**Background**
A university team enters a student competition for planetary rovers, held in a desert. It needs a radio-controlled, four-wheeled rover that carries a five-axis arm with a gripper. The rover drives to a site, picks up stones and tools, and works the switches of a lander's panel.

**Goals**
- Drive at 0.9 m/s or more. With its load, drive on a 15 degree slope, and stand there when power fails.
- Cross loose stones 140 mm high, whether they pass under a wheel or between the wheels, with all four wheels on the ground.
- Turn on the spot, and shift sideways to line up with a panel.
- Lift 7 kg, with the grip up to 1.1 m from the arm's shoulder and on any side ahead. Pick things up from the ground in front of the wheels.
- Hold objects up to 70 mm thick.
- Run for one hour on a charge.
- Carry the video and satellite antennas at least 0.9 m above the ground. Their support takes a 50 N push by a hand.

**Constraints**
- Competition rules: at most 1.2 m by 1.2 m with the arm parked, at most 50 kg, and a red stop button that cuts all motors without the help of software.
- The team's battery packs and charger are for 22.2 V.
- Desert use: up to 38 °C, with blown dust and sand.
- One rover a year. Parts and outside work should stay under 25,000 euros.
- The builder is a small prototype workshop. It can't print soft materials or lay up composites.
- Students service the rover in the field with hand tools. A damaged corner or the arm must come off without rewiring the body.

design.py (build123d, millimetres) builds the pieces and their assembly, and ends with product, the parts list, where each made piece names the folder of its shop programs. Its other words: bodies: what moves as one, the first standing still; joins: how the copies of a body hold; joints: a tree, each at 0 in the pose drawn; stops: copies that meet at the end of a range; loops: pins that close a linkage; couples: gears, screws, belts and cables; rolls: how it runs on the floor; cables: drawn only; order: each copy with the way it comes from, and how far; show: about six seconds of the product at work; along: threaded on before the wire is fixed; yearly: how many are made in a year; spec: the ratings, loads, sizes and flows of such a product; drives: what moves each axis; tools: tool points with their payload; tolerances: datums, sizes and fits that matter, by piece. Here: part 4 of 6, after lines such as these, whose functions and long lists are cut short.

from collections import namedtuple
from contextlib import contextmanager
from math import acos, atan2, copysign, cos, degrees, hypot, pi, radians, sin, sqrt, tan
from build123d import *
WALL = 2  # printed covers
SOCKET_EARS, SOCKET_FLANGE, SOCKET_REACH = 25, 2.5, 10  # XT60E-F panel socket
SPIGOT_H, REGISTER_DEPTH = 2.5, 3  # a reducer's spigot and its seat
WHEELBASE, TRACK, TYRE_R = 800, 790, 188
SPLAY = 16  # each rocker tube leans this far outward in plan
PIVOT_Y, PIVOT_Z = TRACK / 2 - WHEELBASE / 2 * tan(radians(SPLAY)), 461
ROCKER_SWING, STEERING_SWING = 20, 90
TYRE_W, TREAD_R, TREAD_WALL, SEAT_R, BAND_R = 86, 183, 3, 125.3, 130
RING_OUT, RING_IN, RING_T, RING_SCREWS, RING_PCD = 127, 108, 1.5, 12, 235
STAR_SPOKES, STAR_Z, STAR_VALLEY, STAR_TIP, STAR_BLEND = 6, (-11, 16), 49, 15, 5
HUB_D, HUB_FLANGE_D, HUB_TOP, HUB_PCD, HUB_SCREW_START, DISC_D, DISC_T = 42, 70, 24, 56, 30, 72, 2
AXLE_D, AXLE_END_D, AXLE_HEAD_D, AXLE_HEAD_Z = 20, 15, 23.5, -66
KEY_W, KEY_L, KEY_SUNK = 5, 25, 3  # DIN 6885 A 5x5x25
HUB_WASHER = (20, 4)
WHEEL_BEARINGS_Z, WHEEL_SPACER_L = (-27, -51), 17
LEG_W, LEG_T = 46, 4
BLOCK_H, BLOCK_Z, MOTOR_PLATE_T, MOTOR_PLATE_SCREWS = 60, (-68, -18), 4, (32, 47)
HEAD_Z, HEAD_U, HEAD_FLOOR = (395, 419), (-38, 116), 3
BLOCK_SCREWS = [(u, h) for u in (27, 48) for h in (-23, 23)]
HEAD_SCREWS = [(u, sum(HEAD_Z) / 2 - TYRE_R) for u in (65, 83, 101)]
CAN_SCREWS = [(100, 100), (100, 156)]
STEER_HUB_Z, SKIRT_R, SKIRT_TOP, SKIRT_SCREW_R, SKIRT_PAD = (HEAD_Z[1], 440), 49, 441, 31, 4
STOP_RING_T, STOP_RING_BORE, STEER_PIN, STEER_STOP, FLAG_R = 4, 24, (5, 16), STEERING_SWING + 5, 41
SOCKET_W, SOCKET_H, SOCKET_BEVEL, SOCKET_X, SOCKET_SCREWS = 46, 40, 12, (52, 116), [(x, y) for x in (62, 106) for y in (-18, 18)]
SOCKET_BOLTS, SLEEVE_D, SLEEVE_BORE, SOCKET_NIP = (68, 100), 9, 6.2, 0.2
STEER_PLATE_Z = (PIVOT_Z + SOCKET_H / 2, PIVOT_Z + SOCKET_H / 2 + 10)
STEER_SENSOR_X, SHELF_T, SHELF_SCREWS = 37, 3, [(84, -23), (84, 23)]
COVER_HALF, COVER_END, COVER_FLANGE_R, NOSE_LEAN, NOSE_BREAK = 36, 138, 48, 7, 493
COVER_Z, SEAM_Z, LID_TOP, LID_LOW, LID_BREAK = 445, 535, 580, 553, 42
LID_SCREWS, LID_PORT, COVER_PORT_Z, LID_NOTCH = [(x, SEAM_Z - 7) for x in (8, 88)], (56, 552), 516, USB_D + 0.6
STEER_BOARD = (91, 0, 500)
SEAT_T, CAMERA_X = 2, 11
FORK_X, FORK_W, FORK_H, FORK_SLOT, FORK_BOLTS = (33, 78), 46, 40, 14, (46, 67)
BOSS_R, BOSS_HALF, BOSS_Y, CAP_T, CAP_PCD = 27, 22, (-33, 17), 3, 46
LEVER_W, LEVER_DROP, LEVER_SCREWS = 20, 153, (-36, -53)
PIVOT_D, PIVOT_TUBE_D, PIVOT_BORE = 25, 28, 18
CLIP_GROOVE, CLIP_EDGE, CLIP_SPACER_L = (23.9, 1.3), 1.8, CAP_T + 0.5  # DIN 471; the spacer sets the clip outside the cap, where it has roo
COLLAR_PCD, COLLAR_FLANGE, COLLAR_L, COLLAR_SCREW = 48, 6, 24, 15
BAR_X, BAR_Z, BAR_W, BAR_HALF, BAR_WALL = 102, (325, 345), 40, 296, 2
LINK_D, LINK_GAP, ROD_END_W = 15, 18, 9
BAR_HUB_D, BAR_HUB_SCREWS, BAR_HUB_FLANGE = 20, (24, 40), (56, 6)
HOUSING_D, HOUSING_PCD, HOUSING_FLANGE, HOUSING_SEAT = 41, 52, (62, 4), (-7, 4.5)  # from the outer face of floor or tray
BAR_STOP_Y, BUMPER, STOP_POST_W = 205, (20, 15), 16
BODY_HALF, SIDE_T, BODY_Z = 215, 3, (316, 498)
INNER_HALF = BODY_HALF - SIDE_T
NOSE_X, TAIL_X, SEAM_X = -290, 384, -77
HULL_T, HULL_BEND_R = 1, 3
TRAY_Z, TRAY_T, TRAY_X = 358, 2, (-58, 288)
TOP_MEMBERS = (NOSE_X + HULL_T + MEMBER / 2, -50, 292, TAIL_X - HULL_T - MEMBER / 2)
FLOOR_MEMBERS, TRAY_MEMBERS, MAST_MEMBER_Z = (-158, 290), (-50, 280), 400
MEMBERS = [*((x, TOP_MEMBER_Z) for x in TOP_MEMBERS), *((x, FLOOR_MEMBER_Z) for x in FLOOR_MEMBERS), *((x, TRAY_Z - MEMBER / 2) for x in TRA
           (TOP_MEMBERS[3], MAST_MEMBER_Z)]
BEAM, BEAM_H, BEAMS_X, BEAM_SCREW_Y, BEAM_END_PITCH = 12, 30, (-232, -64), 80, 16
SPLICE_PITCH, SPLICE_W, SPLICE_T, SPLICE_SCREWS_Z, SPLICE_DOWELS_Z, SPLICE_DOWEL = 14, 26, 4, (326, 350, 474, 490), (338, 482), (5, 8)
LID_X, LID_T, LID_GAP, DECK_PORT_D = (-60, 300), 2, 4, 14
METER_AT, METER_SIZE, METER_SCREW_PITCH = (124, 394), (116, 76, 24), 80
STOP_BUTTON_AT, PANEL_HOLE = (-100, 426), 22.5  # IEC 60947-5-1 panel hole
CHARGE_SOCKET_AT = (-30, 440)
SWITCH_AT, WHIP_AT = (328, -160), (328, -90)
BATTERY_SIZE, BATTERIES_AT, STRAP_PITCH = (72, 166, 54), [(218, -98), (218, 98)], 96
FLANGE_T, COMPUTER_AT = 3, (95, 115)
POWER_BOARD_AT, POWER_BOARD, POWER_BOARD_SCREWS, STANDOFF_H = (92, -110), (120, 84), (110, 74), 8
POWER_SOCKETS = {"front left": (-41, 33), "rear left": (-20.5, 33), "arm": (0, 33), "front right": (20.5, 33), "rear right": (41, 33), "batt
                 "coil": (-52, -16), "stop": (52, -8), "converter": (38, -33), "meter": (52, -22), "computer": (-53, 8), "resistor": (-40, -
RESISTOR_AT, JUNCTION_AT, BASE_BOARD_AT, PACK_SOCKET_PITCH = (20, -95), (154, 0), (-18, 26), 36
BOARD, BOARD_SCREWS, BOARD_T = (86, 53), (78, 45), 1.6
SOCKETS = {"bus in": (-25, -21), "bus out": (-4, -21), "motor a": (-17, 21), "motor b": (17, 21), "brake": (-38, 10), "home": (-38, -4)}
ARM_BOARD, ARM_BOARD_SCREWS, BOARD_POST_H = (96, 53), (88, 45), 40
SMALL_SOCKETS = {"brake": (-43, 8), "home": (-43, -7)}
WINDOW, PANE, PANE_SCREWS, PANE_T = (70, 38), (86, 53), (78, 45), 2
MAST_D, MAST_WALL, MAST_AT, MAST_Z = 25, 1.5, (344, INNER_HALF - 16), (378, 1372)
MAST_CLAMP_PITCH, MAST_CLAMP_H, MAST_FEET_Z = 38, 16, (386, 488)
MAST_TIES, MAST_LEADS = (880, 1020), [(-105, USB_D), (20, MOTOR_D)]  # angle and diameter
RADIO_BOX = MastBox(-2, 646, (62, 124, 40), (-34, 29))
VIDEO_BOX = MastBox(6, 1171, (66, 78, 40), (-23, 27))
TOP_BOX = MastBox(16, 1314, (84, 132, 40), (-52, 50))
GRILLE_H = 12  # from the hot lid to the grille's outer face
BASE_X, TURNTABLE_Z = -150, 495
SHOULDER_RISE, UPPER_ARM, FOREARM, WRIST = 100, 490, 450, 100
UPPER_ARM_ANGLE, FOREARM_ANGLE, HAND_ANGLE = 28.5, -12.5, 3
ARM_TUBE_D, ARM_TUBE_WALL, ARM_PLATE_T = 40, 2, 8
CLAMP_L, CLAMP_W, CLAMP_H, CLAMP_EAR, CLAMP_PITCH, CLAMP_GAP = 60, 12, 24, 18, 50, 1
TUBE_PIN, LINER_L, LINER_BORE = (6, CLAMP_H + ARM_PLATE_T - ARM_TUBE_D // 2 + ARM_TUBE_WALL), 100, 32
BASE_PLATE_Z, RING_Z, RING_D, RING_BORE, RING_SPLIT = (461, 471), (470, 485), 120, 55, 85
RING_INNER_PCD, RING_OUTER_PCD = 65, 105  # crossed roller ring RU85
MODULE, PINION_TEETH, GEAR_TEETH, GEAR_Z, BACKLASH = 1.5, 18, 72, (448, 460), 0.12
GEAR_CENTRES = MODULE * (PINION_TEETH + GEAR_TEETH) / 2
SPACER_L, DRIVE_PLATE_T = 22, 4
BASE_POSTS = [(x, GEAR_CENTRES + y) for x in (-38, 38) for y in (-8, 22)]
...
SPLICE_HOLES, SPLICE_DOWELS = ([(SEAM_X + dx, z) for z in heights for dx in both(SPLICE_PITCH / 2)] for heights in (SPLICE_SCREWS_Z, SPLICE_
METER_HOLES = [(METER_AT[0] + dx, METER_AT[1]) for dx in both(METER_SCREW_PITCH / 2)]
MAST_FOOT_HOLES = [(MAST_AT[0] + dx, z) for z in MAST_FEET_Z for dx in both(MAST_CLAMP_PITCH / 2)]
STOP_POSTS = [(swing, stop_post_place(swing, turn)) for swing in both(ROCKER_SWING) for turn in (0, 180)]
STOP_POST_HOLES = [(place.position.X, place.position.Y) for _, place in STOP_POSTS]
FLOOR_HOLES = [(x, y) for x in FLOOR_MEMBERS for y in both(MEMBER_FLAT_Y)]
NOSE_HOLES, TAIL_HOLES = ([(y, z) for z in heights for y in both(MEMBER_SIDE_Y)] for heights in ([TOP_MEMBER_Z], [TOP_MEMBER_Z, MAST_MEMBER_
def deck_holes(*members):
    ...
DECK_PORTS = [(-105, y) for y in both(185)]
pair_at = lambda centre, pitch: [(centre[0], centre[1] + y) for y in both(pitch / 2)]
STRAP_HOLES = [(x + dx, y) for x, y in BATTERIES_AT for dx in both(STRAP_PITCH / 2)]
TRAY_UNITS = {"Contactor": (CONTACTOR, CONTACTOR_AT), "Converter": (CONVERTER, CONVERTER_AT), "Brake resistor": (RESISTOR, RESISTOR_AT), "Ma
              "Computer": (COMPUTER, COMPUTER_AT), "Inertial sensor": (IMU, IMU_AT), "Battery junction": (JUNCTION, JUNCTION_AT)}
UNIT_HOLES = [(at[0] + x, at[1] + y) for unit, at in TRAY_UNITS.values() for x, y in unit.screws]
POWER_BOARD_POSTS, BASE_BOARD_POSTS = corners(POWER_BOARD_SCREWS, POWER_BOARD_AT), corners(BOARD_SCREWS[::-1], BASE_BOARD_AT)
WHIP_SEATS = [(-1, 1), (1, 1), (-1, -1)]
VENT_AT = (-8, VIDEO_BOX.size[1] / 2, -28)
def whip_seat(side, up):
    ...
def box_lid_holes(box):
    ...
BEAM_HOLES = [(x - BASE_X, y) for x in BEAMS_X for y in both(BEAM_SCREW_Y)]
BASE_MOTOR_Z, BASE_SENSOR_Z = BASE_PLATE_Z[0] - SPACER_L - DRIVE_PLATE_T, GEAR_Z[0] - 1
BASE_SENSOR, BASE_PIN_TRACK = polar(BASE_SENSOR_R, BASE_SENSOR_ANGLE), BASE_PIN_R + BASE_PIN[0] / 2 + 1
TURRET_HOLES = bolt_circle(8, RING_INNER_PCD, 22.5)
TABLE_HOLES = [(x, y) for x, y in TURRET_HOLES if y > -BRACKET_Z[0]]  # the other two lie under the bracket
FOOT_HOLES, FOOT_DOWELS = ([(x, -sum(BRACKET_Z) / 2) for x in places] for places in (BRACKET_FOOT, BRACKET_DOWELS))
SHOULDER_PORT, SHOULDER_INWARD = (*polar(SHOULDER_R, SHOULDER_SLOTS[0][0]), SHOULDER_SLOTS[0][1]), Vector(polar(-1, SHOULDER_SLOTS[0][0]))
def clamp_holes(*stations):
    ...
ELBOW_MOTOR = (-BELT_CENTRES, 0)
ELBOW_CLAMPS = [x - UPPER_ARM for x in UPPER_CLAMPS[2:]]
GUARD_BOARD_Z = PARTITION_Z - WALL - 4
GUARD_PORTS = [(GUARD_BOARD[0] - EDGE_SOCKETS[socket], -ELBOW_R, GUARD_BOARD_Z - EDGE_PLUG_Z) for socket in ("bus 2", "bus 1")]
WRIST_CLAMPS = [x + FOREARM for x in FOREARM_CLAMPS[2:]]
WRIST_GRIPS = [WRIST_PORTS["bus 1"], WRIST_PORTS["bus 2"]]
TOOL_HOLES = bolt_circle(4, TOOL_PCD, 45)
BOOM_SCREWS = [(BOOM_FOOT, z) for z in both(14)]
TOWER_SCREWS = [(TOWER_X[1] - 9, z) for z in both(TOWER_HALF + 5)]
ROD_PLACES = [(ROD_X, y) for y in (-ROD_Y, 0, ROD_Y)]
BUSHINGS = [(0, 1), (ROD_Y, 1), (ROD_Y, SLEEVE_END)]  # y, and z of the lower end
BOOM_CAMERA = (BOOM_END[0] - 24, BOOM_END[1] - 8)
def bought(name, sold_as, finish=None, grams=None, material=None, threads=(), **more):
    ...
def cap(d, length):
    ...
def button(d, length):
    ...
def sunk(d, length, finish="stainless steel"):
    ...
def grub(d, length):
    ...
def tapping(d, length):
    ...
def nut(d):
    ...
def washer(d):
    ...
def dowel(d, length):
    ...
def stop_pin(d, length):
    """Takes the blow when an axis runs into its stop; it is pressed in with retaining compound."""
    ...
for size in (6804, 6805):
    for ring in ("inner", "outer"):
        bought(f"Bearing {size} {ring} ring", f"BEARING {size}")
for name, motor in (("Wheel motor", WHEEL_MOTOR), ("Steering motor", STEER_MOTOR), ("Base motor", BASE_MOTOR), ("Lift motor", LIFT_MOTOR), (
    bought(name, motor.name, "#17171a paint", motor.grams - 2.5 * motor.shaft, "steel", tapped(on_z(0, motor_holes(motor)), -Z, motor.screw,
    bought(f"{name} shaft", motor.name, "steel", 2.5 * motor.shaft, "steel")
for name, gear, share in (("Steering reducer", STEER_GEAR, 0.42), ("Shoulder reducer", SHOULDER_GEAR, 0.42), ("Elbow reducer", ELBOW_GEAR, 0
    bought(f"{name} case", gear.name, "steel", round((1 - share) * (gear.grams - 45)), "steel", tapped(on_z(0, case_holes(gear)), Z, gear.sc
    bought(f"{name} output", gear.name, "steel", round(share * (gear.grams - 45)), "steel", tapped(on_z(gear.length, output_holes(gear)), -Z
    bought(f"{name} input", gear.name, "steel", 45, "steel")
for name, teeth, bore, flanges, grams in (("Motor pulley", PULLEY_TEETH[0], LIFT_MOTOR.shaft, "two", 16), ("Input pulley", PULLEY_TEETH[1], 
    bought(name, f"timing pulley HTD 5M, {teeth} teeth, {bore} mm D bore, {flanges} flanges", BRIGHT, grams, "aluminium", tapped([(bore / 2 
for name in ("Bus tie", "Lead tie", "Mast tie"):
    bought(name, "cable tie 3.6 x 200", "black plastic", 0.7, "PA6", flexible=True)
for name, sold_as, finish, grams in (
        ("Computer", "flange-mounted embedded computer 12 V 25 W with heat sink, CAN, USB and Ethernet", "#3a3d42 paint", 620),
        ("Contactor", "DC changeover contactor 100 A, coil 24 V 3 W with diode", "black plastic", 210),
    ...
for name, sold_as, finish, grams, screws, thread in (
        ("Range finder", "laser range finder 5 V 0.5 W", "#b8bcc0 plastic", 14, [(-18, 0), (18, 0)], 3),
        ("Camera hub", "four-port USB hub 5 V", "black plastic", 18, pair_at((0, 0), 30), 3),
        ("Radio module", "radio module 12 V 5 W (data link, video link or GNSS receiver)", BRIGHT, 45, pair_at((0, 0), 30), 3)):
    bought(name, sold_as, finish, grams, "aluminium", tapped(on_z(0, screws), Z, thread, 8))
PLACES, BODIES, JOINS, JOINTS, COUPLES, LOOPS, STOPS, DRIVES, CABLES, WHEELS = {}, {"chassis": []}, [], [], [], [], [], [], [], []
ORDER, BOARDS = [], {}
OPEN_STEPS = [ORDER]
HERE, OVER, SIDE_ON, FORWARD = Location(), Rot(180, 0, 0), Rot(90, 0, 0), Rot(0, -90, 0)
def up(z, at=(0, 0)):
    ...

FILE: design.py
class Frame:
    """Local coordinates on one body. What is put in becomes the next step of the order."""

    def __init__(self, place=HERE, body="chassis"):
        self.place, self.body = place, body

    def at(self, place=HERE, body=None):
        return Frame(self.place * place, body or self.body)

    def point(self, point=(0, 0, 0)):
        return [round(value, 3) for value in (self.place * Pos(point)).position]

    def way(self, way):
        return [round(value, 5) + 0 for value in (self.place * Pos(way)).position - self.place.position]

    def copy(self, piece, place=HERE):
        PLACES.setdefault(piece, []).append(self.place * place)
        name = f"{piece}-{len(PLACES[piece])}"
        BODIES.setdefault(self.body, []).append(name)
        return name

    def step(self, names, way=None, travel=60):
        OPEN_STEPS[-1].append({"put": names, **({} if way is None else {"from": self.way(way), "travel": travel})})
        return names[0] if len(names) == 1 else names

    def put(self, piece, *places, way=None, travel=60):
        return self.step([self.copy(piece, place) for place in places or [HERE]], way, travel)

    def steer(self, piece, place, *moves):
        """A piece that comes in by several straight moves, given from its place outward."""
        name = self.copy(piece, place)
        OPEN_STEPS[-1].append({"put": [name], "path": [self.way(move) for move in moves]})
        return name

    def screws(self, piece, points, way, travel=70):
        return self.put(piece, *[facing(point, way) for point in points], way=-way, travel=travel)

    def nuts(self, piece, points, way, travel=25):
        return self.put(piece, *[facing(point, -way) for point in points], way=way, travel=travel)

    def inserts(self, holder, points, way):
        JOINS.extend([name, holder, "press"] for name in self.screws("Insert", points, way, 20))  # knurled, and pressed in hot

    def dowels(self, size, holder, points, way, kind=dowel):
        """Pressed in along way; the points are their rear ends."""
        names = [self.copy(kind(*size), facing(point, -way)) for point in points]
        JOINS.extend([name, holder, "press"] for name in names)
        return self.step(names, -way, 30)

    def washered(self, d, screw, points, way):
        self.nuts(washer(d), points, -way)
        self.screws(screw, [Vector(point) - way * WASHERS[d][2] for point in points], way)

    def bearing(self, size, place, inner_body, outer_body, way):
        return self.step([self.at(place, inner_body).copy(f"Bearing {size} inner ring"), self.at(place, outer_body).copy(f"Bearing {size} outer ring")], way)

    def motor(self, piece, place, shaft_body, way):
        return self.step([self.copy(piece, place), self.at(place, shaft_body).copy(f"{piece} shaft")], way)

    def reducer(self, piece, place, output, input_frame, way):
        return self.step([self.copy(f"{piece} case", place), output.copy(f"{piece} output"), input_frame.copy(f"{piece} input")], way, 70)

    def board(self, name, piece, place, screw):
        """A board on four bosses or posts; its parts face the local +z."""
        frame = BOARDS[name] = self.at(place)
        frame.put(piece, way=Z, travel=90)
        frame.screws(screw, on_z(BOARD_T, corners({"Motor board": BOARD_SCREWS, "Arm board": ARM_BOARD_SCREWS, "Power board": POWER_BOARD_SCREWS}[piece])), -Z, 90)

    def posted_board(self, name, centre, z):
        self.put("Board post", *[up(z, at) for at in corners(ARM_BOARD_SCREWS, centre)], way=Z)
        self.board(name, "Arm board", up(z + BOARD_POST_H, centre), button(3, 8))

    @contextmanager
    def group(self, name, way=None, travel=100, path=()):
        """What is put in here is built aside, and goes in as one."""
        OPEN_STEPS.append([])
        yield
        ORDER.append({"group": name, "steps": OPEN_STEPS.pop()})
        self.step([f"@{name}"], way, travel)
        if path:
            OPEN_STEPS[-1][-1]["path"] = [self.way(move) for move in path]

    def joint(self, name, on, kind="hinge", axis=Z, at=(0, 0, 0), **more):
        JOINTS.append({"name": name, "type": kind, "on": on, "moves": self.body, "at": self.point(at), "axis": self.way(axis), **more})

    def run(self, *points):
        """Points that a cable passes on this body."""
        return [(self.body, Vector(self.point(point))) for point in points]


def drive(joint, by, rated, peak, speed, brake=False):
    DRIVES.append({"joint": joint, "by": by, "rated": rated, "peak": peak, "speed": speed, "brake": brake})

def geared(rotor, joint, ratio, reducer):
    COUPLES.append({"follows": rotor, "drive": joint, "ratio": ratio, "between": [reducer[2], reducer[1]], "unit": True})


chassis = Frame()
SIDES = {"left": -1, "right": 1}
ENDS = {"front": -1, "rear": 1}
WHEEL_TURN = {"front left": 45, "rear left": 68, "front right": 208, "rear right": 88}
meter = chassis.at(Pos(METER_AT[0], -BODY_HALF, METER_AT[1]) * SIDE_ON)
cross_bar = Frame(Pos(BAR_X, 0, 0), "cross bar")
ROCKERS = {side: Frame(Pos(0, s * PIVOT_Y, PIVOT_Z) * Rot(0, 0, 90 + 90 * s), f"{side} rocker") for side, s in SIDES.items()}
CORNERS = {}


def side_screws(piece, spots):
    for s in SIDES.values():
        chassis.screws(piece, on_y(s * BODY_HALF, spots), Y * -s, 25)


def fit_members(spots, bolt=True):
    chassis.put("Cross member", *[Pos(x, 0, z) for x, z in spots], way=Z, travel=200)
    if bolt:
        side_screws(button(4, 12), spots)


def fit_bar_housing(name, place, sheet):
    frame, (_, lip) = chassis.at(Pos(BAR_X, 0, 0) * place), HOUSING_SEAT
    with frame.group(f"{name} bar bearing", Z, 40):
        housing = frame.put("Bar housing")
        inner, outer = frame.bearing(6202, up(lip - BEARINGS[6202][3]), cross_bar.body, "chassis", -Z)
        JOINS.append([outer, housing, "press"])
    frame.screws(button(4, 6), on_z(-sheet, housing_holes()), Z)
    return inner


def build_cross_bar():
    ring = fit_bar_housing("lower", up(BODY_Z[0]) * OVER, HULL_T)
    with cross_bar.group("cross bar", Z, 200):
        bar = cross_bar.put("Cross bar", up(sum(BAR_Z) / 2) * SIDE_ON)
        JOINS.append([ring, cross_bar.put("Bar hub", up(BAR_Z[0]), way=Z), "press"])
        cross_bar.screws(button(4, 8), on_z(BAR_Z[1] - BAR_WALL, corners(BAR_HUB_SCREWS)), Z)
    for k, (swing, place) in enumerate(STOP_POSTS, 1):
        post = chassis.at(place)
        with post.group(f"rocker stop {k}", Z, 200):
            post.put("Stop post", up(POST_Z[0]))
            bumper = post.screws("Bumper", [(STOP_POST_W / 2, 0, sum(BAR_Z) / 2)], -X, 30)
        STOPS.append({"joint": "left rocker", "at": swing, "between": [bar, bumper]})
    chassis.screws(button(4, 8), on_z(BODY_Z[0], STOP_POST_HOLES), Z)
    cross_bar.joint("differential", "chassis", at=(0, 0, BAR_Z[0]))


def build_tray():
    top, posts = TRAY_Z + TRAY_T, POWER_BOARD_POSTS + BASE_BOARD_POSTS
    with chassis.group("tray", Z, 200):
        tray = chassis.put("Tray", up(TRAY_Z))
        JOINS.extend([name, tray, "press"] for name in chassis.nuts("Clinch nut", on_z(TRAY_Z, STRAP_HOLES + UNIT_HOLES), -Z))
        fit_bar_housing("upper", up(top), TRAY_T)
        chassis.put("Standoff", *[up(top, at) for at in posts], way=Z)
        chassis.screws(button(3, 5), on_z(TRAY_Z, posts), Z)
        chassis.board("power", "Power board", up(top + STANDOFF_H, POWER_BOARD_AT), button(3, 5))
        chassis.board("base", "Motor board", up(top + STANDOFF_H, BASE_BOARD_AT) * Rot(0, 0, 90), button(3, 5))
    chassis.screws(button(4, 12), on_z(top, deck_holes(*TRAY_MEMBERS) + STOP_POST_HOLES), -Z, 150)
    for piece in ("Battery", "Battery strap"):
        chassis.put(piece, *[up(top, at) for at in BATTERIES_AT], way=Z, travel=150)
    chassis.screws(button(4, 10), on_z(top + 4, STRAP_HOLES), -Z, 150)


def fit_tray_units():
    """They go in last, through the lid's opening, and each comes out again while the others stay. Those under the pivot axle are lifted and drawn out behind it."""
    top, under_axle = TRAY_Z + TRAY_T, {"Contactor": 24, "Converter": 56, "Brake resistor": 56}  # the lift that clears the neighbours
    out = BODY_Z[1] + LID_GAP - top
    for name, (unit, at) in TRAY_UNITS.items():
        if name in under_axle:
            chassis.steer(name, up(top, at), under_axle[name] * Z, (PIVOT_TUBE_D / 2 + 1 + unit.size[0] / 2 - at[0]) * X, out * Z)
        else:
            chassis.put(name, up(top, at), way=Z, travel=out)
    chassis.screws(button(4, 8), on_z(top + FLANGE_T, UNIT_HOLES), -Z, out)


def build_body():
    chassis.put("Hull")
    on_hull = [MEMBERS[k] for k in (0, 8, 3, 4, 5)]
    fit_members(on_hull[:2], bolt=False)
    fit_members(on_hull[2:], bolt=False)
    chassis.screws(button(4, 12), on_z(BODY_Z[0], FLOOR_HOLES), Z)
    chassis.screws(button(4, 12), on_x(NOSE_X, NOSE_HOLES), X)
    chassis.screws(button(4, 12), on_x(TAIL_X, TAIL_HOLES), -X)
    chassis.put("Stop button", facing((TAIL_X, *STOP_BUTTON_AT), -X), way=X)
    chassis.nuts("Panel nut", [(TAIL_X - HULL_T, *STOP_BUTTON_AT)], -X, 50)
    charger = chassis.at(Location(Plane((TAIL_X, *CHARGE_SOCKET_AT), x_dir=Y, z_dir=X)))
    charger.put("Panel socket", way=Z, travel=30)
    charger.screws(button(3, 10), on_z(SOCKET_FLANGE, socket_ears()), -Z)
    charger.nuts(nut(3), on_z(-HULL_T, socket_ears()), -Z)
    build_cross_bar()
    collars = {s: chassis.at(Pos(0, s * BODY_HALF, PIVOT_Z) * Rot(0, 0, 90 + 90 * s) * SIDE_ON) for s in SIDES.values()}
    for side, s in SIDES.items():
        upright = Pos(0, BODY_HALF if s > 0 else -INNER_HALF, 0) * SIDE_ON
        with chassis.group(f"{side} panel", Y * s, 120):
            chassis.put("Rear side panel", upright)
            collars[s].put("Axle collar", way=Z)
            collars[s].screws(button(4, 8), on_z(-SIDE_T, bolt_circle(4, COLLAR_PCD, 45)), Z)
            if side == "left":
                meter.step([meter.copy("Battery meter"), meter.copy("Meter screen")], Z)
                chassis.screws(button(4, 8), on_y(-INNER_HALF, METER_HOLES), -Y)
        chassis.put("Front side panel", upright, way=Y * s, travel=120)
        splice = chassis.put("Splice", Pos(0, INNER_HALF if s > 0 else SPLICE_T - INNER_HALF, 0) * SIDE_ON, way=Y * -s)
        chassis.dowels(SPLICE_DOWEL, splice, on_y(s * BODY_HALF, SPLICE_DOWELS), Y * -s)
    side_screws(button(4, 12), on_hull)
    side_screws(button(4, 8), SPLICE_HOLES)
    fit_members(MEMBERS[6:8])
    build_tray()
    chassis.put("Pivot axle", up(PIVOT_Z) * SIDE_ON, way=-Y, travel=560)
    for collar in collars.values():
        collar.screws(cap(5, 10), [(0, 19, COLLAR_SCREW)], -Y)
    chassis.put("Arm beam", Pos(BEAMS_X[0], 0, BEAM_Z), way=Z)
    chassis.steer("Arm beam", Pos(BEAMS_X[1], 0, BEAM_Z), 20 * X, 80 * Z)
    side_screws(button(5, 12), BEAM_END_HOLES)
    fit_members(MEMBERS[1:3])


def build_leg(name, axle, knuckle):
    """axle: the wheel's frame on the leg; knuckle: on the steering axis, +y inboard."""
    wheel = axle.at(Rot(0, 0, WHEEL_TURN[name]), f"{name} wheel")
    axle.put("Bearing block")
    axle.bearing(6804, up(WHEEL_BEARINGS_Z[0]), wheel.body, axle.body, -Z)
    axle.put("Wheel outer spacer", up(WHEEL_BEARINGS_Z[0] - WHEEL_SPACER_L), way=-Z)
    wheel.put("Wheel inner spacer", up(WHEEL_BEARINGS_Z[0] - WHEEL_SPACER_L), way=-Z)
    axle.bearing(6804, up(WHEEL_BEARINGS_Z[1]), wheel.body, axle.body, -Z)
    axle.put("Wheel outer spacer", up(BLOCK_Z[0]), way=-Z)
    wheel.put("Wheel axle", way=-Z, travel=100)
    wheel.put("Key", Pos(AXLE_END_D / 2 - KEY_SUNK, 0, 0), way=X)
    face = BLOCK_Z[0] - MOTOR_PLATE_T
    with axle.group(f"{name} wheel drive", -Z, 40):
        axle.put("Motor plate", up(face))
        motor = axle.step([axle.copy("Wheel motor", up(face)), wheel.copy("Wheel motor shaft", up(face))], -Z)
        axle.screws(sunk(4, 10), on_z(BLOCK_Z[0], motor_holes(WHEEL_MOTOR)), -Z)
    axle.screws(cap(4, 12), on_z(face, corners(MOTOR_PLATE_SCREWS)), Z, 120)
    for side in (-1, 1):
        axle.put("Leg plate", Pos(side * (LEG_W + LEG_T) / 2 - LEG_T / 2, 0, 0) * Rot(0, 90, 0), way=X * side)
        axle.screws(button(4, 12), leg_points(side * (LEG_W / 2 + LEG_T), BLOCK_SCREWS), X * -side)
    knuckle.put("Leg head", way=Z)
    axle.put("Motor can", way=-Z, travel=130)
    for side in (-1, 1):
        axle.screws(button(5, 12), leg_points(side * (LEG_W / 2 + LEG_T), HEAD_SCREWS), X * -side)
        axle.screws(tapping(3.9, 16), leg_points(side * (LEG_W / 2 + LEG_T), CAN_SCREWS), X * -side)
    knuckle.put("Steering hub", way=Z)
    knuckle.put("Steering skirt", way=Z)
    knuckle.screws(cap(4, 12), [(0, y, HEAD_Z[1] + SKIRT_PAD) for y in both(SKIRT_SCREW_R)], -Z)
    wheel.joint(wheel.body, axle.body)
    drive(wheel.body, motor, 11, 25, 330, brake=True)
    return wheel


def build_corner(end, side):
    name, e, s = f"{end} {side}", ENDS[end], SIDES[side]
    axis = Pos(e * WHEELBASE / 2, s * TRACK / 2, 0)
    unit = Frame(axis * Rot(0, 0, degrees(atan2(-s * sin(radians(SPLAY)), -e * cos(radians(SPLAY))))), f"{side} rocker")
    knuckle = Frame(axis * Rot(0, 0, 90 + 90 * s), f"{name} leg")
    axle, rotor = knuckle.at(up(TYRE_R) * SIDE_ON), unit.at(body=f"{name} steering rotor")
    (under, over), steering = STEER_PLATE_Z, f"{name} steering"
    unit.put("Tube socket", Pos(SOCKET_X[0], 0, PIVOT_Z) * Rot(0, 90, 0), way=-X, travel=80)
    knuckle.joint(steering, unit.body, at=(0, 0, STEER_HUB_Z[1]), range=list(both(STEERING_SWING)))
    rotor.joint(rotor.body, unit.body, at=(0, 0, under))
    with unit.group(f"{name} corner", -X, 120):
        unit.put("Steering plate", up(under))
        motor = unit.motor("Steering motor", up(over) * OVER, rotor.body, Z)
        unit.screws(cap(3, 14), on_z(under + REGISTER_DEPTH, motor_holes(STEER_MOTOR)), Z)
        reducer = unit.reducer("Steering reducer", up(under) * OVER, knuckle.at(up(under) * OVER), rotor.at(up(under) * OVER), -Z)
        unit.screws(cap(4, 20), on_z(over, case_holes(STEER_GEAR)), -Z, 110)
        pin = unit.dowels(STEER_PIN, reducer[0], [(-STEER_GEAR.pcd / 2, 0, STOP_RING_Z)], Z, stop_pin)
        unit.put("Home sensor", Pos(STEER_SENSOR_X, 0, STEER_SENSOR_Z), way=Z, travel=110)
        unit.nuts("Sensor nut", [(STEER_SENSOR_X, 0, over)], Z, 90)
        with knuckle.group(f"{name} leg", -Z, 30):
            wheel = build_leg(name, axle, knuckle)
            ring = knuckle.put("Stop ring", up(STOP_RING_Z) if e == s else up(STEER_HUB_Z[1]) * Rot(0, 180, 0), way=Z)
        knuckle.screws(cap(4, 50), on_z(HEAD_Z[0] + 4.5, output_holes(STEER_GEAR)), Z)
    bolts = [(x, 0, under - SOCKET_H) for x in SOCKET_BOLTS]
    unit.put("Socket sleeve", *[Pos(bolt) * up(SOCKET_NIP) for bolt in bolts], way=-Z)
    unit.screws(cap(5, 18), on_z(over, SOCKET_SCREWS), -Z)
    unit.washered(6, cap(6, 55), bolts, Z)
    unit.put("Steering cover", way=Z, travel=140)
    unit.screws(button(4, 10), on_z(over + SHELF_T, SHELF_SCREWS), -Z)
    unit.board(name, "Motor board", Pos(STEER_BOARD), tapping(2.9, 9.5))
    unit.screws("Bus plug", [(COVER_END, 0, COVER_PORT_Z)], -X, 20)
    unit.nuts("Plug nut", [(COVER_END - WALL, 0, COVER_PORT_Z)], -X, 6)
    with unit.group(f"{name} lid", Z, 60):
        unit.put(f"{end.capitalize()} steering lid")
        outlet = unit.at(Location(Plane((LID_PORT[0], e * s * COVER_HALF, LID_PORT[1]), x_dir=X, z_dir=Y * e * s)))
        outlet.put("Panel socket", way=Z, travel=30)
        outlet.screws(tapping(2.9, 9.5), on_z(SOCKET_FLANGE, socket_ears()), -Z)
        if end == "front":
            unit.put(f"{side.capitalize()} camera seat", way=Z, travel=80)
            unit.put("Gimbal camera", up(LID_TOP + SEAT_T, (CAMERA_X, 0)) * Rot(0, 0, s * SPLAY), way=Z)
            unit.screws(button(6, 12), [(CAMERA_X, 0, LID_TOP - WALL)], Z)
    for way in (-1, 1):
        unit.screws(tapping(2.9, 9.5), on_y(way * COVER_HALF, LID_SCREWS), Y * -way)
    STOPS.extend({"joint": steering, "at": angle, "between": [ring, pin]} for angle in both(STEER_STOP))
    geared(rotor.body, steering, -STEER_GEAR.ratio, reducer)
    drive(steering, motor, 15, 30, 165)  # 0.4 N m x 47 x 0.8
    CORNERS[name] = unit, axle, wheel, outlet


def build_wheel(name):
    wheel, edge = CORNERS[name][2], TYRE_W / 2
    with wheel.group(wheel.body, Z, 100):
        wheel.put("Wheel centre")
        tyre = wheel.put("Tyre", OVER if "right" in name else HERE, way=Z, travel=100)
        for ring, z, side in (("Outer rim ring", edge, 1), ("Inner rim ring", -edge - RING_T, -1)):
            wheel.put(ring, up(z), way=Z * side)
            wheel.screws(tapping(3.9, 16), on_z(side * (edge + RING_T), RING_HOLES), Z * -side)
        wheel.put("Wheel hub", way=-Z, travel=80)
        wheel.put("Hub disc", up(STAR_Z[1]), way=Z)
        wheel.screws(bought("Hub screw", "ISO4762 M5x35", "stainless steel"), on_z(STAR_Z[1] + DISC_T, HUB_HOLES), -Z)
    wheel.put("Hub washer", up(HUB_TOP), way=Z)
    wheel.screws(bought("Axle screw", "ISO4762 M6x20", "stainless steel"), [(0, 0, HUB_TOP + HUB_WASHER[1])], -Z)
    WHEELS.append([wheel.body, tyre])


def build_rocker(side):
    rocker, s = ROCKERS[side], SIDES[side]
    pivot, width = rocker.at(Rot(-90, 0, 0)), BEARINGS[6805][3]  # its z runs inboard
    rocker.joint(rocker.body, "chassis", axis=Y * -s, **({"range": list(both(ROCKER_SWING))} if s < 0 else {}))  # the links make the right one follow, as far the other way
    with rocker.group(rocker.body, -Y, 140):
        rocker.put("Rocker hub")
        rocker.put("Pivot cap", Pos(0, BOSS_Y[1] + CAP_T, 0) * SIDE_ON, way=Y)
        rocker.screws(button(4, 12), on_y(BOSS_Y[1] + CAP_T, CAP_HOLES), -Y)
        pivot.bearing(6805, up(BOSS_Y[1] - width), "chassis", rocker.body, -Z)
        pivot.put("Pivot outer spacer", up(BOSS_Y[0] + width), way=-Z)
        pivot.at(body="chassis").put("Pivot inner spacer", up(BOSS_Y[0] + width), way=-Z)
        pivot.bearing(6805, up(BOSS_Y[0]), "chassis", rocker.body, -Z)
        rocker.put("Pivot cap", Pos(0, BOSS_Y[0], 0) * SIDE_ON, way=-Y)
        rocker.screws(button(4, 12), on_y(BOSS_Y[0] - CAP_T, CAP_HOLES), Y)
        rocker.put("Lever", Location(Plane.YZ), way=-Z)
        for y, way in ((BOSS_Y[0] - CAP_T, Y), (BOSS_Y[1] + CAP_T, -Y)):
            rocker.screws(button(5, 12), [(0, y, z) for z in LEVER_SCREWS], way)
        for end in (-1, 1):
            along, across = fork_way(end, 1, 0), fork_way(end, 0, 1)
            rocker.put("Rocker tube", Location(Plane(along * FORK_X[0], x_dir=Z, z_dir=along)), way=along)
            rocker.screws(button(5, 55), [fork_way(end, bolt, -FORK_W / 2) for bolt in FORK_BOLTS], across)
            rocker.nuts(nut(5), [fork_way(end, bolt, FORK_W / 2) for bolt in FORK_BOLTS], across)
        for end in ENDS:
            build_corner(end, side)
    axle_end = pivot.at(up(BOSS_Y[0] - CLIP_SPACER_L), "chassis")
    axle_end.put("Clip spacer", way=-Z, travel=20)
    JOINS.append([axle_end.put("Circlip", up(-1.25), way=-Z, travel=20), "Pivot axle-1", "snap"])
    JOINS.append([chassis.screws("Axle bush", [(0, s * PIVOT_END, PIVOT_Z)], Y * -s, 20), "Pivot axle-1", "press"])

    link = Frame(Pos(0, s * PIVOT_Y, PIVOT_Z - LEVER_DROP), f"{side} link")
    at_lever, at_bar = SIDE_ON, Pos(BAR_X, 0, 0) * Rot(0, 0, 180)
    pin, ball = Frame(link.place * at_bar, "cross bar"), ROD_END_W / 2
    pin.put("Rod end spacer", up(ball), way=-Z, travel=40)
    with link.group(link.body, -Z, 50):
        link.put("Link", Pos(LINK_GAP, 0, 0) * Rot(0, 90, 0))
        for name, eye, ball_body in (("lever", link.at(at_lever), rocker.body), ("bar", link.at(at_bar), pin.body)):
            with eye.group(f"{side} {name} rod end", -X):
                eye.step([eye.copy("Rod end"), eye.at(body=ball_body).copy("Rod end ball")])
                eye.put("Rod end nut", facing((LINK_GAP, 0, 0), X), way=X)
    rocker.screws(button(6, 25), [(0, -LEVER_W / 2 - 3, -LEVER_DROP)], Y)
    pin.screws(button(6, 50), [(0, 0, BAR_Z[1] - PIVOT_Z + LEVER_DROP)], -Z, 60)
    pin.nuts(nut(6), [(0, 0, -ball)], -Z)
    link.joint(link.body, rocker.body, "ball", X)
    LOOPS.append({"between": [link.body, "cross bar"], "type": "ball", "at": pin.point(), "axis": [0, 0, 1]})
    for end in ENDS:
        build_wheel(f"{end} {side}")


base = Frame(Pos(BASE_X, 0, 0))
turret = base.at(body="turret")
shoulder = turret.at(up(TURNTABLE_Z + SHOULDER_RISE) * SIDE_ON)
belt_side = shoulder.at(Rot(0, 0, BELT_ANGLE))
upper_arm = shoulder.at(Rot(0, 0, UPPER_ARM_ANGLE), "upper arm")
elbow = upper_arm.at(Pos(UPPER_ARM, 0, 0))
forearm = elbow.at(Rot(0, 0, FOREARM_ANGLE - UPPER_ARM_ANGLE), "forearm")
wrist = forearm.at(Pos(-FOREARM, 0, 0))
hand = wrist.at(Rot(0, 0, HAND_ANGLE - FOREARM_ANGLE), "wrist")
gripper = hand.at(Pos(-WRIST, 0, 0), "gripper")
lead_plug = wrist.at(Pos(LEAD_PLUG_AT) * Rot(0, 90, 0))
arm_coupling = shoulder.at(facing(COUPLING_AT, -Vector(COUPLING_WAY)))
radio_ferrite, hub_ferrite = (frame.at(facing(at, -Vector(way))) for frame, (at, way) in zip((chassis, forearm), FERRITES_AT))


def build_arm_base():
    pinion, motor_at = base.at(Pos(0, GEAR_CENTRES, 0), "base pinion"), up(BASE_MOTOR_Z, (0, GEAR_CENTRES))
    with base.group("arm base", Z, 200):
        plate = base.put("Base plate", up(BASE_PLATE_Z[0]))
        # Plate and pinion stand on the press's table. A flat ram on both rings presses the bearing down onto the lip and the pinion's shoulder at once, so no force passes the balls.
        small = pinion.put("Base pinion", up(GEAR_Z[0]), way=-Z)
        inner, outer = base.bearing(6804, up(PINION_BEARING_Z, (0, GEAR_CENTRES)), pinion.body, base.body, Z)
        base.step([base.copy("Slewing outer ring", up(RING_Z[0])), turret.copy("Slewing inner ring", up(RING_Z[0]))], Z)
        base.screws(cap(5, 18), on_z(RING_Z[1] - 5.4, bolt_circle(8, RING_OUTER_PCD, 22.5)), -Z)
        with turret.group("turret", Z, 30):
            turret.dowels(BRACKET_DOWEL, turret.put("Turntable"), on_z(TURNTABLE_Z + BRACKET_DOWEL[1] / 2, FOOT_DOWELS), -Z)
            shoulder.put("Shoulder bracket", up(BRACKET_Z[0]), way=Y)
            turret.screws(cap(5, 16), on_z(RING_Z[1] + 6, FOOT_HOLES), Z)
        turret.screws(cap(5, 18), on_z(TURNTABLE_Z, TABLE_HOLES), -Z)
        with turret.group("turret gear", -Z):  # it finds the mesh in view, while the pinion still turns freely
            gear = turret.put("Turret gear")
            pin = turret.dowels(BASE_PIN, gear, [(BASE_PIN_R, 0, BASE_PIN_TOP)], -Z, stop_pin)
        turret.screws(cap(5, 28), on_z(GEAR_Z[0], TURRET_HOLES), Z)
        base.put("Gear guard", way=-Z)
        base.put("Drive spacer", *[up(BASE_PLATE_Z[0] - SPACER_L, at) for at in BASE_POSTS], way=-Z)
        with base.group("base drive", -Z):  # it slides in by hand; the turret is turned until the key enters
            base.put("Base motor plate", up(BASE_MOTOR_Z))
            motor = base.motor("Base motor", motor_at, pinion.body, -Z)
            base.screws(button(4, 10), on_z(BASE_MOTOR_Z + DRIVE_PLATE_T, motor_holes(BASE_MOTOR, (0, GEAR_CENTRES))), -Z)
            base.put("Home sensor", up(BASE_SENSOR_Z, BASE_SENSOR) * OVER, way=-Z, travel=110)
            base.nuts("Sensor nut", [(*BASE_SENSOR, BASE_MOTOR_Z)], -Z, 110)
        base.screws(cap(4, 35), on_z(BASE_MOTOR_Z, BASE_POSTS), Z, 110)  # tightened last: the pinion's bearing centres the drive
    JOINS.extend([[outer, plate, "press"], [inner, small, "press"]])
    base.screws(cap(6, 20), on_z(BASE_PLATE_Z[1], BEAM_HOLES), -Z)
    turret.joint("base", "chassis", at=(0, 0, TURNTABLE_Z), range=list(both(BASE_SWING)))
    pinion.joint(pinion.body, "chassis", at=(0, 0, GEAR_Z[0]))
    COUPLES.append({"follows": pinion.body, "drive": "base", "ratio": -GEAR_TEETH / PINION_TEETH, "between": [small, gear]})
    STOPS.extend({"joint": "base", "at": angle, "between": [pin, plate]} for angle in both(BASE_STOP))
    drive("base", motor, 40, 90, 30, brake=True)  # 11 N m x 4 x 0.92; the motor's brake holds 0.2 N m x 156 x 4


def close_decks():
    deck, top = BODY_Z[1] - HULL_T, BODY_Z[1]
    chassis.steer("Front deck", up(deck), 3 * Z, 230 * Y)
    chassis.steer("Front deck", up(top) * OVER, 3 * Z, -230 * Y)
    chassis.put("Grommet", *[up(deck, at) for at in DECK_PORTS], way=Z, travel=20)
    with chassis.group("rear deck", Z):
        chassis.put("Rear deck", up(deck))
        chassis.put("Main switch", up(top, SWITCH_AT), way=Z)
        chassis.nuts("Panel nut", [(*SWITCH_AT, deck)], -Z, 50)
        chassis.put("Deck whip", up(top, WHIP_AT), way=Z)
        chassis.nuts(nut(6), [(*WHIP_AT, deck)], -Z)
    chassis.screws(button(4, 12), on_z(top, deck_holes(TOP_MEMBERS[0], TOP_MEMBERS[3])), -Z)
    with chassis.group("deck lid", path=(3 * Z, 450 * Y)):
        lid = chassis.put("Deck lid", up(top + LID_GAP))
        JOINS.extend([spacer, lid, "glue"] for spacer in chassis.put("Lid spacer", *[up(top, at) for at in deck_holes(*TOP_MEMBERS[1:3])], way=-Z))
    chassis.screws(button(4, 16), on_z(top + LID_GAP + LID_T, deck_holes(*TOP_MEMBERS[1:3])), -Z)


def fit_pulley(piece, frame, place, way):
    pulley = frame.put(piece, place, way=way)
    frame.at(place).screws(grub(4, 6), [((INPUT_D if piece == "Input pulley" else LIFT_MOTOR.shaft) / 2 + 5, 0, 15)], -X, 40)
    return pulley


def fit_belt(frame, place, way):
    """Hooked over the motor's flanged pulley; the reducer's pulley has no flanges and slides into the loop. Then the motor is drawn back in its slots."""
    return frame.at(place).steer("Belt", HERE, 15 * X, 40 * way)


def belted(name, pulleys, belt):
    COUPLES.append({"follows": f"{name} motor", "drive": f"{name} input", "between": pulleys, "belt": belt})


def fit_brake(frame, input_frame, place):
    brake = frame.at(place)
    brake.step([brake.copy("Brake"), input_frame.copy("Brake hub", place)], Z)
    brake.screws(cap(3, 25), on_z(BRAKE_L, bolt_circle(3, BRAKE_PCD)), -Z)


def fit_window(frame, centre, face):
    frame.put("Window", up(face, centre), way=Z)
    frame.screws(tapping(2.9, 9.5), on_z(face + PANE_T, corners(PANE_SCREWS, centre)), -Z)


def half_clamps(frame, piece, stations, z, side):
    """On one side (+z or -z) of a tube that runs along x at height z."""
    return frame.put(piece, *[Location(Plane((x, 0, z), x_dir=Y * side, z_dir=X)) for x in stations], way=Z * -side if "saddle" in piece else Z * side)


def fit_saddles(frame, plate, stations, pin, z, side, wide=False):
    face = z + side * (CLAMP_H + ARM_PLATE_T)
    saddles = [half_clamps(frame, "Wide saddle", [WIDE_CLAMP_AT], z, side)] if wide else half_clamps(frame, "Clamp saddle", stations, z, side)
    frame.dowels(TUBE_PIN, plate, [(pin, 0, face)], Z * -side)
    if wide:
        frame.dowels(SADDLE_DOWEL, plate, on_z(face, clamp_holes(WIDE_CLAMP_AT)), Z * -side)
    frame.screws(sunk(5, 16, "blackened steel"), on_z(face, clamp_holes(*stations)), Z * -side)  # class 10.9, drawn to 6 kN
    return saddles


def fit_tube(frame, piece, ends, z, way):
    along = lambda x: Pos(x, 0, z) * Rot(0, 90, 0)
    with frame.group(piece.lower(), way, 60):
        tube = frame.put(piece, along(ends[0]))
        for x, side in ((ends[0], -1), (ends[1] - LINER_L, 1)):
            JOINS.append([frame.put("Tube liner", along(x), way=X * side, travel=LINER_L + 10), tube, "glue"])
    return tube


def fit_caps(frame, stations, z, side, tube, saddles, wide=False):
    caps = [half_clamps(frame, "Wide cap", [WIDE_CLAMP_AT], z, side)] if wide else half_clamps(frame, "Clamp cap", stations, z, side)
    JOINS.extend([tube, half, "clamp"] for half in saddles + caps)
    frame.screws(cap(5, 30), on_z(z + side * CLAMP_EAR, clamp_holes(*stations)), Z * -side)


def build_shoulder():
    back, plate, pulleys_at = BRACKET_Z[0], BRACKET_Z[1] + SPACER_L, up(BRACKET_Z[1] + 3.5)
    shaft, rotor = belt_side.at(body="shoulder input"), belt_side.at(Pos(BELT_CENTRES, 0, 0), "shoulder motor")
    seat = up(back) * OVER
    reducer = belt_side.reducer("Shoulder reducer", seat, upper_arm.at(seat), shaft.at(seat), -Z)
    belt_side.screws(cap(5, 22), on_z(BRACKET_Z[1], case_holes(SHOULDER_GEAR)), -Z)
    belt_side.put("Home sensor", up(back - SHOULDER_GEAR.length + 1, SHOULDER_SENSOR), way=Z, travel=80)
    belt_side.nuts("Sensor nut", [(*SHOULDER_SENSOR, BRACKET_Z[1])], Z)
    large = fit_pulley("Input pulley", shaft, pulleys_at, Z)
    belt_side.put("Drive spacer", *[up(BRACKET_Z[1], at) for at in SHOULDER_POSTS], way=Z)
    with belt_side.group("shoulder drive", Z):
        belt_side.put("Shoulder drive plate", up(plate))
        motor = belt_side.motor("Lift motor", up(plate + DRIVE_PLATE_T, (BELT_CENTRES, 0)) * OVER, rotor.body, Z)
        belt_side.washered(4, button(4, 12), on_z(plate, motor_holes(LIFT_MOTOR, (BELT_CENTRES, 0))), Z)
        small = fit_pulley("Motor pulley", rotor, pulleys_at, -Z)
        belted("shoulder", [small, large], fit_belt(belt_side, pulleys_at, -Z))
    belt_side.screws(cap(4, 35), on_z(plate + DRIVE_PLATE_T, SHOULDER_POSTS), -Z)
    fit_brake(belt_side, shaft, up(plate + DRIVE_PLATE_T))
    belt_side.posted_board("shoulder", SHOULDER_BOARD, plate + DRIVE_PLATE_T)
    with belt_side.group("shoulder cover", Z, 110):  # it goes on over the plugged leads
        belt_side.put("Shoulder cover")
        fit_window(belt_side, SHOULDER_WINDOW, SHOULDER_FACE)
    belt_side.screws(tapping(2.9, 22), on_z(back, SHOULDER_COVER_SCREWS), Z)
    belt_side.screws("Cord grip", [SHOULDER_PORT], SHOULDER_INWARD, 20)
    upper_arm.joint("shoulder", "turret", range=[-15, 150])
    shaft.joint(shaft.body, "turret")
    rotor.joint(rotor.body, "turret", at=(0, 0, plate))
    geared(shaft.body, "shoulder", -SHOULDER_GEAR.ratio, reducer)
    drive("shoulder", motor, 150, 280, 17, brake=True)  # 0.68 N m x 2.75 x 119 x 0.7 = 156, and the reducer bears 150; the peak is at the driver's 7.5 A


UPPER_TUBE, FORE_TUBE = (-CLAMP_W / 2 - 2, UPPER_CLAMPS[3] + CLAMP_W / 2), (FOREARM_CLAMPS[3] - CLAMP_W / 2 - 2, FOREARM_CLAMPS[0] + CLAMP_W / 2)
UPPER_PINS, FORE_PINS = [(UPPER_CLAMPS[1], -1), (UPPER_ARM + WIDE_CLAMP_AT, 1)], [(x, 1) for x in FOREARM_CLAMPS[1:3]]

def build_upper_arm():
    face, (outer, inner) = UPPER_TUBE_Z + CLAMP_H, ELBOW_PLATE_Z
    shaft, rotor = elbow.at(body="elbow input"), elbow.at(up(0, ELBOW_MOTOR) * Rot(0, 0, 180), "elbow motor")
    slide, belt_z = elbow.at(up(outer, ELBOW_MOTOR) * Rot(0, 0, 180) * OVER), outer - 18
    with upper_arm.group("upper arm root", -Z, 60):
        saddles = fit_saddles(upper_arm, upper_arm.put("Upper arm plate", up(face)), UPPER_CLAMPS[:2], UPPER_CLAMPS[1], UPPER_TUBE_Z, 1)
    upper_arm.screws(cap(5, 16), on_z(face, output_holes(SHOULDER_GEAR)), Z)
    tube = fit_tube(upper_arm, "Upper arm tube", UPPER_TUBE, UPPER_TUBE_Z, -Z)
    fit_caps(upper_arm, UPPER_CLAMPS[:2], UPPER_TUBE_Z, -1, tube, saddles)
    with elbow.group("elbow drive", -Z, 90):
        saddles = fit_saddles(elbow, elbow.put("Elbow plate", up(outer)), ELBOW_CLAMPS, WIDE_CLAMP_AT, UPPER_TUBE_Z, -1, wide=True)
        reducer = elbow.reducer("Elbow reducer", up(inner), forearm.at(up(inner)), shaft.at(up(inner)), Z)
        elbow.screws(cap(5, 20), on_z(outer, case_holes(ELBOW_GEAR)), Z)
        with slide.group("elbow motor", Z, 80):
            slide.put("Motor slide")
            motor = slide.motor("Lift motor", HERE, rotor.body, -Z)
            slide.screws(sunk(4, 10), on_z(DRIVE_PLATE_T, motor_holes(LIFT_MOTOR)), -Z)
        slide.washered(4, button(4, 12), on_z(DRIVE_PLATE_T, corners(SLIDE_SCREWS)), -Z)
        elbow.put("Home sensor", up(FOREARM_PLATE_Z[0] - 1, ELBOW_SENSOR) * OVER, way=-Z, travel=80)
        elbow.nuts("Sensor nut", [(*ELBOW_SENSOR, outer)], -Z)
        small = fit_pulley("Motor pulley", rotor, up(belt_z + BELT_W + 3) * OVER, -Z)
        belt = fit_belt(elbow, up(belt_z) * Rot(0, 0, 180), -Z)
        belted("elbow", [small, fit_pulley("Input pulley", shaft, up(belt_z), -Z)], belt)
        elbow.put("Drive spacer", *[up(outer - SPACER_L, at) for at in ELBOW_POSTS], way=-Z)
        plate = outer - SPACER_L - DRIVE_PLATE_T
        elbow.put("Brake plate", up(plate), way=-Z)
        elbow.screws(cap(4, 35), on_z(plate, ELBOW_POSTS), Z)
        fit_brake(elbow, shaft, up(plate) * OVER)
    fit_caps(elbow, ELBOW_CLAMPS, UPPER_TUBE_Z, 1, tube, saddles, wide=True)
    elbow.put("Elbow cover", way=Z, travel=80)
    elbow.screws(cap(4, 55), on_z(ELBOW_FACE - 2.5, ELBOW_COVER_SCREWS), -Z)
    elbow.put("Belt guard", way=-Z)
    elbow.screws(cap(4, 35), on_z(PARTITION_Z - WALL, GUARD_SCREWS), Z)
    elbow.board("elbow", "Arm board", up(GUARD_BOARD_Z, GUARD_BOARD) * Rot(0, 180, 0), tapping(2.9, 9.5))
    elbow.screws("Cord grip", GUARD_PORTS, Y, 20)
    elbow.put("Guard lid", up(GUARD_Z - LID_T), way=-Z, travel=20)
    elbow.screws(tapping(2.9, 9.5), on_z(GUARD_Z - LID_T, GUARD_LID_SCREWS), Z, 20)
    forearm.joint("elbow", upper_arm.body, range=list(ELBOW_RANGE))
    shaft.joint(shaft.body, upper_arm.body, at=(0, 0, inner))
    rotor.joint(rotor.body, upper_arm.body, at=(0, 0, inner))
    geared(shaft.body, "elbow", -ELBOW_GEAR.ratio, reducer)
    drive("elbow", motor, 80, 150, 30, brake=True)  # 0.68 N m x 2.75 x 63 x 0.7 = 82, and the reducer bears 80


def build_wrist():
    (inner, outer), rotor = WRIST_BRACKET_Z, hand.at(body="pitch rotor")
    roll, edge = hand.at(Pos(ROLL_X[1], 0, 0) * FORWARD), (inner + outer) / 2
    hand.dowels(ROLL_PLATE_DOWEL, hand.put("Wrist bracket", up(inner)), [(ROLL_X[1] + 0.5, y, edge) for y in ROLL_PLATE_DOWELS], X)
    hand.put("Roll plate", Location(Plane.YZ.offset(ROLL_X[1])), way=-X)
    hand.screws(sunk(4, 16), [(ROLL_X[1], y, edge) for y in ROLL_PLATE_SCREWS], X)
    actuator = roll.step([roll.copy("Roll actuator"), roll.at(body=gripper.body).copy("Roll output")], Z)
    hand.screws(cap(4, 12), on_x(ROLL_X[1] + ROLL_PLATE_T, corners(ROLL_SCREWS)), -X, 100)
    motor = hand.motor("Pitch motor", up(outer) * OVER, rotor.body, Z)
    hand.screws(cap(3, 12), on_z(inner + REGISTER_DEPTH, motor_holes(PITCH_MOTOR)), Z)
    seat = up(inner) * OVER
    reducer = hand.reducer("Wrist reducer", seat, wrist.at(seat), rotor.at(seat), -Z)
    hand.screws(cap(4, 18), on_z(inner - 12, case_holes(WRIST_GEAR)), Z)
    hand.put("Wrist shroud", way=Z, travel=90)
    hand.screws(cap(3, 12), on_z(outer + 7, SHROUD_SCREWS), -Z)
    post = hand.at(Pos(ROLL_X[0], 0, 0) * FORWARD)
    post.put("Camera post", way=Z)
    post.screws(button(3, 8), on_z(3, bolt_circle(4, POST_PCD, 45)), -Z)
    fit_camera(post.at(Pos(0, POST_TOP - 16, -11) * Rot(0, 90, 0)), X)
    hand.joint("wrist pitch", forearm.body, range=[FOREARM_ANGLE - HAND_ANGLE + swing for swing in both(90)])
    rotor.joint(rotor.body, hand.body, at=(0, 0, inner))
    gripper.joint("wrist roll", hand.body, axis=-X, range=[-180, 180])
    geared(rotor.body, "wrist pitch", WRIST_GEAR.ratio, reducer)
    drive("wrist pitch", motor, 28, 54, 55, brake=True)  # 0.4 N m x 100 x 0.7; the brake holds 0.6 N m x 100, and the encoder keeps the angle without power
    drive("wrist roll", actuator, 6, 12, 120)


def fit_camera(frame, way):
    frame.put("Small camera", way=way, travel=40)
    for side in (-1, 1):
        frame.screws(cap(2, 6), [(0, 0, side * 13)], Z * -side, 20)


def build_forearm():
    outer, inner = FOREARM_PLATE_Z
    with forearm.group("forearm root", Z, 60):
        saddles = fit_saddles(forearm, forearm.put("Forearm plate", up(outer)), FOREARM_CLAMPS[:2], FOREARM_CLAMPS[1], 0, -1)
    forearm.screws(cap(5, 16), on_z(inner, output_holes(ELBOW_GEAR)), -Z)
    tube = fit_tube(forearm, "Forearm tube", FORE_TUBE, 0, Z)
    fit_caps(forearm, FOREARM_CLAMPS[:2], 0, 1, tube, saddles)
    with wrist.group("wrist root", -Z, 60):
        saddles = fit_saddles(wrist, wrist.put("Wrist plate", up(outer)), WRIST_CLAMPS, WRIST_CLAMPS[0], 0, -1)
        wrist.put("Camera hub", up(inner, CAMERA_HUB_AT), way=Z)
        wrist.screws(button(3, 14), on_z(outer, pair_at(CAMERA_HUB_AT, 30)), Z)
    fit_caps(wrist, WRIST_CLAMPS, 0, 1, tube, saddles)
    wrist.posted_board("wrist", WRIST_WINDOW, inner)
    with wrist.group("wrist cover", Z):  # it goes on over the plugged leads
        wrist.put("Wrist cover")
        fit_window(wrist, WRIST_WINDOW, WRIST_FACE)
    wrist.screws(tapping(2.9, 16), on_z(outer, WRIST_COVER_SCREWS), Z)
    wrist.screws("Cord grip", WRIST_GRIPS, Y, 20)
    with hand.group("wrist", Z):
        build_wrist()
    wrist.screws(cap(5, 16), on_z(outer, output_holes(WRIST_GEAR)), Z)
    lead_plug.put("Lead plug", way=Y)  # it hangs in its lead, between the wrist cover and a tie


def build_jaw(name, side):
    jaw = gripper.at(Pos(0, 0, side * JAW_OPEN), name)
    slide = jaw.at(HERE if side > 0 else OVER)
    layer = lambda start, t: up(start if side > 0 else -start - t)
    with jaw.group(name, None if side > 0 else -Z, 150):
        carriage = slide.put("Jaw carriage")
        JOINS.extend([slide.put("Ball bushing", up(z, (ROD_X, y)), way=Z * copysign(1, z)), carriage, "glue"] for y, z in BUSHINGS)
        slide.inserts(carriage, on_z(PAD_T + FINGER_T + FINGER_PLATE_T, FINGER_SCREWS), Z)
        plate = jaw.put("Finger plate", layer(PAD_T + FINGER_T, FINGER_PLATE_T), way=Z * -side)
        finger = jaw.put("Finger", layer(PAD_T, FINGER_T), way=Z * -side)
        slide.screws(button(4, 20), on_z(PAD_T, FINGER_SCREWS), Z)
        pad = jaw.put("Finger pad", layer(0, PAD_T), way=Z * -side)
        JOINS.extend([layer, finger, "glue"] for layer in (pad, plate))  # finger and plate bend as one
    jaw.joint(name, gripper.body, "slide", Z * side, (ROD_X, 0, 0), range=[-JAW_OPEN, JAW_TRAVEL - JAW_OPEN])
    return carriage, pad


def build_gripper():
    back = -GRIP_BASE_L
    pinion = gripper.at(FORWARD, "gripper pinion")
    gripper.put("Tool neck", Pos(NECK_L, 0, 0) * FORWARD, way=-X)
    gripper.put("Gripper base", way=-X)
    gripper.put("Tool washer", Pos(-6, 0, 0) * FORWARD, way=-X, travel=80)
    gripper.screws(cap(5, 25), on_x(-8, TOOL_HOLES), X, 100)
    with gripper.group("jaw drive", -X):
        frame = gripper.put("Gripper frame")
        motor = gripper.step([gripper.copy("Gripper motor", Pos(back, 0, 0)), pinion.copy("Gripper motor shaft", up(-back))], X)
        gripper.screws(sunk(3, 10), on_x(back - 4, WORM_SCREWS), X)
        with pinion.group("pinion", Z):
            wheel = pinion.put("Gripper pinion", up(-RACK_X[0]) * OVER)
            pinion.screws(grub(4, 8), [(11, 0, 3.5 - RACK_X[0])], -X, 20)
    gripper.screws(tapping(3.9, 16), on_x(back - 4, corners(GRIP_SCREWS)), X)
    with gripper.group("jaws", -X, 70):
        (left, left_pad), (right, right_pad) = build_jaw("left jaw", 1), build_jaw("right jaw", -1)
    gripper.put("Guide rod", *[up(FRAME_HALF - ROD_L, at) for at in ROD_PLACES], way=Z, travel=160)
    gripper.screws(button(4, 12), on_z(-FRAME_HALF, ROD_PLACES), Z)
    with gripper.group("camera tower", Y):
        gripper.put("Camera tower")
        gripper.put("Range finder", Location(Plane((TOWER_X[0] + 3, FRAME_H + 18.5, 0), x_dir=Z, z_dir=X)), way=X)
        gripper.screws(button(3, 8), on_x(TOWER_X[0], [(FRAME_H + 18.5, z) for z in both(18)]), X)
        fit_camera(gripper.at(up(0, TOWER_CAMERA) * Rot(0, 0, 22)), Y)
    gripper.screws(tapping(2.9, 9.5), on_y(FRAME_H + 4, TOWER_SCREWS), -Y)
    with gripper.group("camera boom", Y):
        gripper.put("Camera boom")
        fit_camera(gripper.at(up(0, BOOM_CAMERA) * Rot(0, 0, 55)), -X)
    gripper.screws(tapping(2.9, 13), on_y(GRIP_TOWER + 10, BOOM_SCREWS), -Y, 30)
    pinion.joint(pinion.body, gripper.body, at=(0, 0, -back))
    travel = radians(MODULE * PINION_TEETH / 2)  # mm of each jaw for a degree of the pinion
    COUPLES.append({"follows": pinion.body, "drive": "left jaw", "ratio": -1 / travel, "between": [wheel, left]})
    COUPLES.append({"follows": "right jaw", "drive": pinion.body, "ratio": -travel, "between": [right, wheel]})
    STOPS.extend([{"joint": "left jaw", "at": -JAW_OPEN, "between": [left_pad, right_pad]}, {"joint": "left jaw", "at": JAW_TRAVEL - JAW_OPEN, "between": [left, frame]}])
    drive("left jaw", motor, 120, 150, 7.5, brake=True)


mast = Frame(Pos(*MAST_AT, 0))
MAST_BOXES = {name: (box, mast.at(Pos(box.x, MAST_CLAMP_H, box.z) * SIDE_ON)) for name, box in (("Radio", RADIO_BOX), ("Video", VIDEO_BOX), ("Top", TOP_BOX))}


def build_mast_box(name, box, frame):
    depth = box.size[2]
    shell = frame.put(f"{name} box")
    if box is VIDEO_BOX:
        for point, way in (whip_seat(*seat) for seat in WHIP_SEATS):
            JOINS.append([frame.screws("Whip insert", [point], -way, 20), shell, "press"])  # knurled, and pressed in hot
            frame.screws("Beaded whip", [point], -way)
        frame.screws("Vent", [VENT_AT], -Y, 20)
        frame.nuts("Plug nut", [Vector(VENT_AT) - WALL * Y], -Y, 15)
    if box is TOP_BOX:
        frame.put("Satellite antenna", facing((0, box.size[1] / 2, -depth / 2), -Y), way=Y)
        frame.screws(button(6, 10), [(0, box.size[1] / 2 - WALL, -depth / 2)], Y, 20)
    if box is RADIO_BOX:
        frame.put("Radio plug", Pos(-box.size[0] / 2, 4, -20) * FORWARD * Rot(0, 0, 90), way=-X)
        frame.nuts("Plug nut", [(WALL - box.size[0] / 2, 4, -20)], X, 15)
    with frame.group(f"{name.lower()} lid", -Z):
        frame.put(f"{name} lid", up(-depth - LID_T))
        frame.put("Radio module", up(-depth), way=Z)
        frame.screws(button(3, 8), on_z(-depth - LID_T, pair_at((0, 0), 30)), Z)
    frame.put(f"{name} grille", way=-Z)
    frame.screws(tapping(2.9, 22), on_z(-depth - LID_T - GRILLE_H, box_lid_holes(box)), Z)  # they hold grille and lid
    return shell


def clamp_mast(tube, saddles, piece, heights, screw):
    caps = mast.put(piece, *[up(z) * Rot(0, 0, 180) for z in heights], way=-Y, travel=30)
    mast.screws(screw, [(x, -MAST_CLAMP_H, z) for z in heights for x in both(MAST_CLAMP_PITCH / 2)], Y)
    JOINS.extend([tube, half, "clamp"] for half in saddles + caps)


def build_mast():
    with mast.group("mast", Z, 140):
        tube = mast.put("Mast", up(MAST_Z[0]))
        JOINS.append([mast.put("Mast plug", up(MAST_Z[1]), way=Z), tube, "press"])
        clamp_mast(tube, mast.put("Mast foot", *[up(z) for z in MAST_FEET_Z], way=Y), "Mast cap", MAST_FEET_Z, button(4, 22))
        for name, (box, frame) in MAST_BOXES.items():
            with frame.group(f"{name.lower()} box", -Z):
                shell = build_mast_box(name, box, frame)
            clamp_mast(tube, [shell], "Mast clamp", [box.z + y for y in box.clamps], tapping(3.9, 25))
    chassis.screws(button(4, 10), on_y(BODY_HALF, MAST_FOOT_HOLES), -Y)


def tie_leads():
    far_side = lambda x, z: Location(Plane((x, 0, z), x_dir=-Z, z_dir=X))
    for frame, piece, tube, places in ((upper_arm, "Bus tie", "Upper arm tube-1", [far_side(UPPER_TIE, UPPER_TUBE_Z)]), (forearm, "Bus tie", "Forearm tube-1", [far_side(FOREARM_TIE, 0)]),
                                       (forearm, "Lead tie", "Forearm tube-1", [far_side(LEAD_TIE, 0)]), (mast, "Mast tie", "Mast-1", [up(z) for z in MAST_TIES])):
        ties = [frame.copy(piece, place) for place in places]
        ORDER.append({"put": ties, "in_place": "tied"})
        JOINS.extend([tie, tube, "tie"] for tie in ties)
    for frame, piece in ((arm_coupling, "Arm coupling"), (radio_ferrite, "Ferrite"), (hub_ferrite, "Ferrite")):  # they hang in their leads
        frame.put(piece, way=Z, travel=20)


build_body()
build_arm_base()
fit_tray_units()
close_decks()
for side in SIDES:
    build_rocker(side)
build_shoulder()
build_upper_arm()
build_forearm()
build_gripper()
build_mast()
tie_leads()


# ---------------------------------------------------------------- cables

BLACK_LEAD, RED_LEAD, GREY_LEAD, WHITE_LEAD, BLUE_LEAD = "black rubber", "#b3201c plastic", "#a9a9a8 plastic", "#e6e3dc plastic", "#1f4f9f plastic"


def cable(d, finish, *runs):
    """Joins runs of points into one cable; at each point it heads from the last toward the next."""
    spots = [spot for run in runs for spot in run]
    chords = [(b - a).normalized() for (_, a), (_, b) in zip(spots, spots[1:])]
    ways = [(a + b).normalized() for a, b in zip(chords[:1] + chords, chords + chords[-1:])]
    CABLES.append({"d": d, "finish": finish, "through": [[body, [round(v, 1) for v in point], [round(v, 3) for v in way]] for (body, point), way in zip(spots, ways)]})


def plug(board, socket, rise=18):
    """Out of a keyed upright socket of a board, and straight through its plug."""
    places = POWER_SOCKETS if board is power_board else SMALL_SOCKETS if board in arm_boards else SOCKETS
    return board.run(*[(*places[socket], BOARD_T + z) for z in (0, rise / 2, rise)])
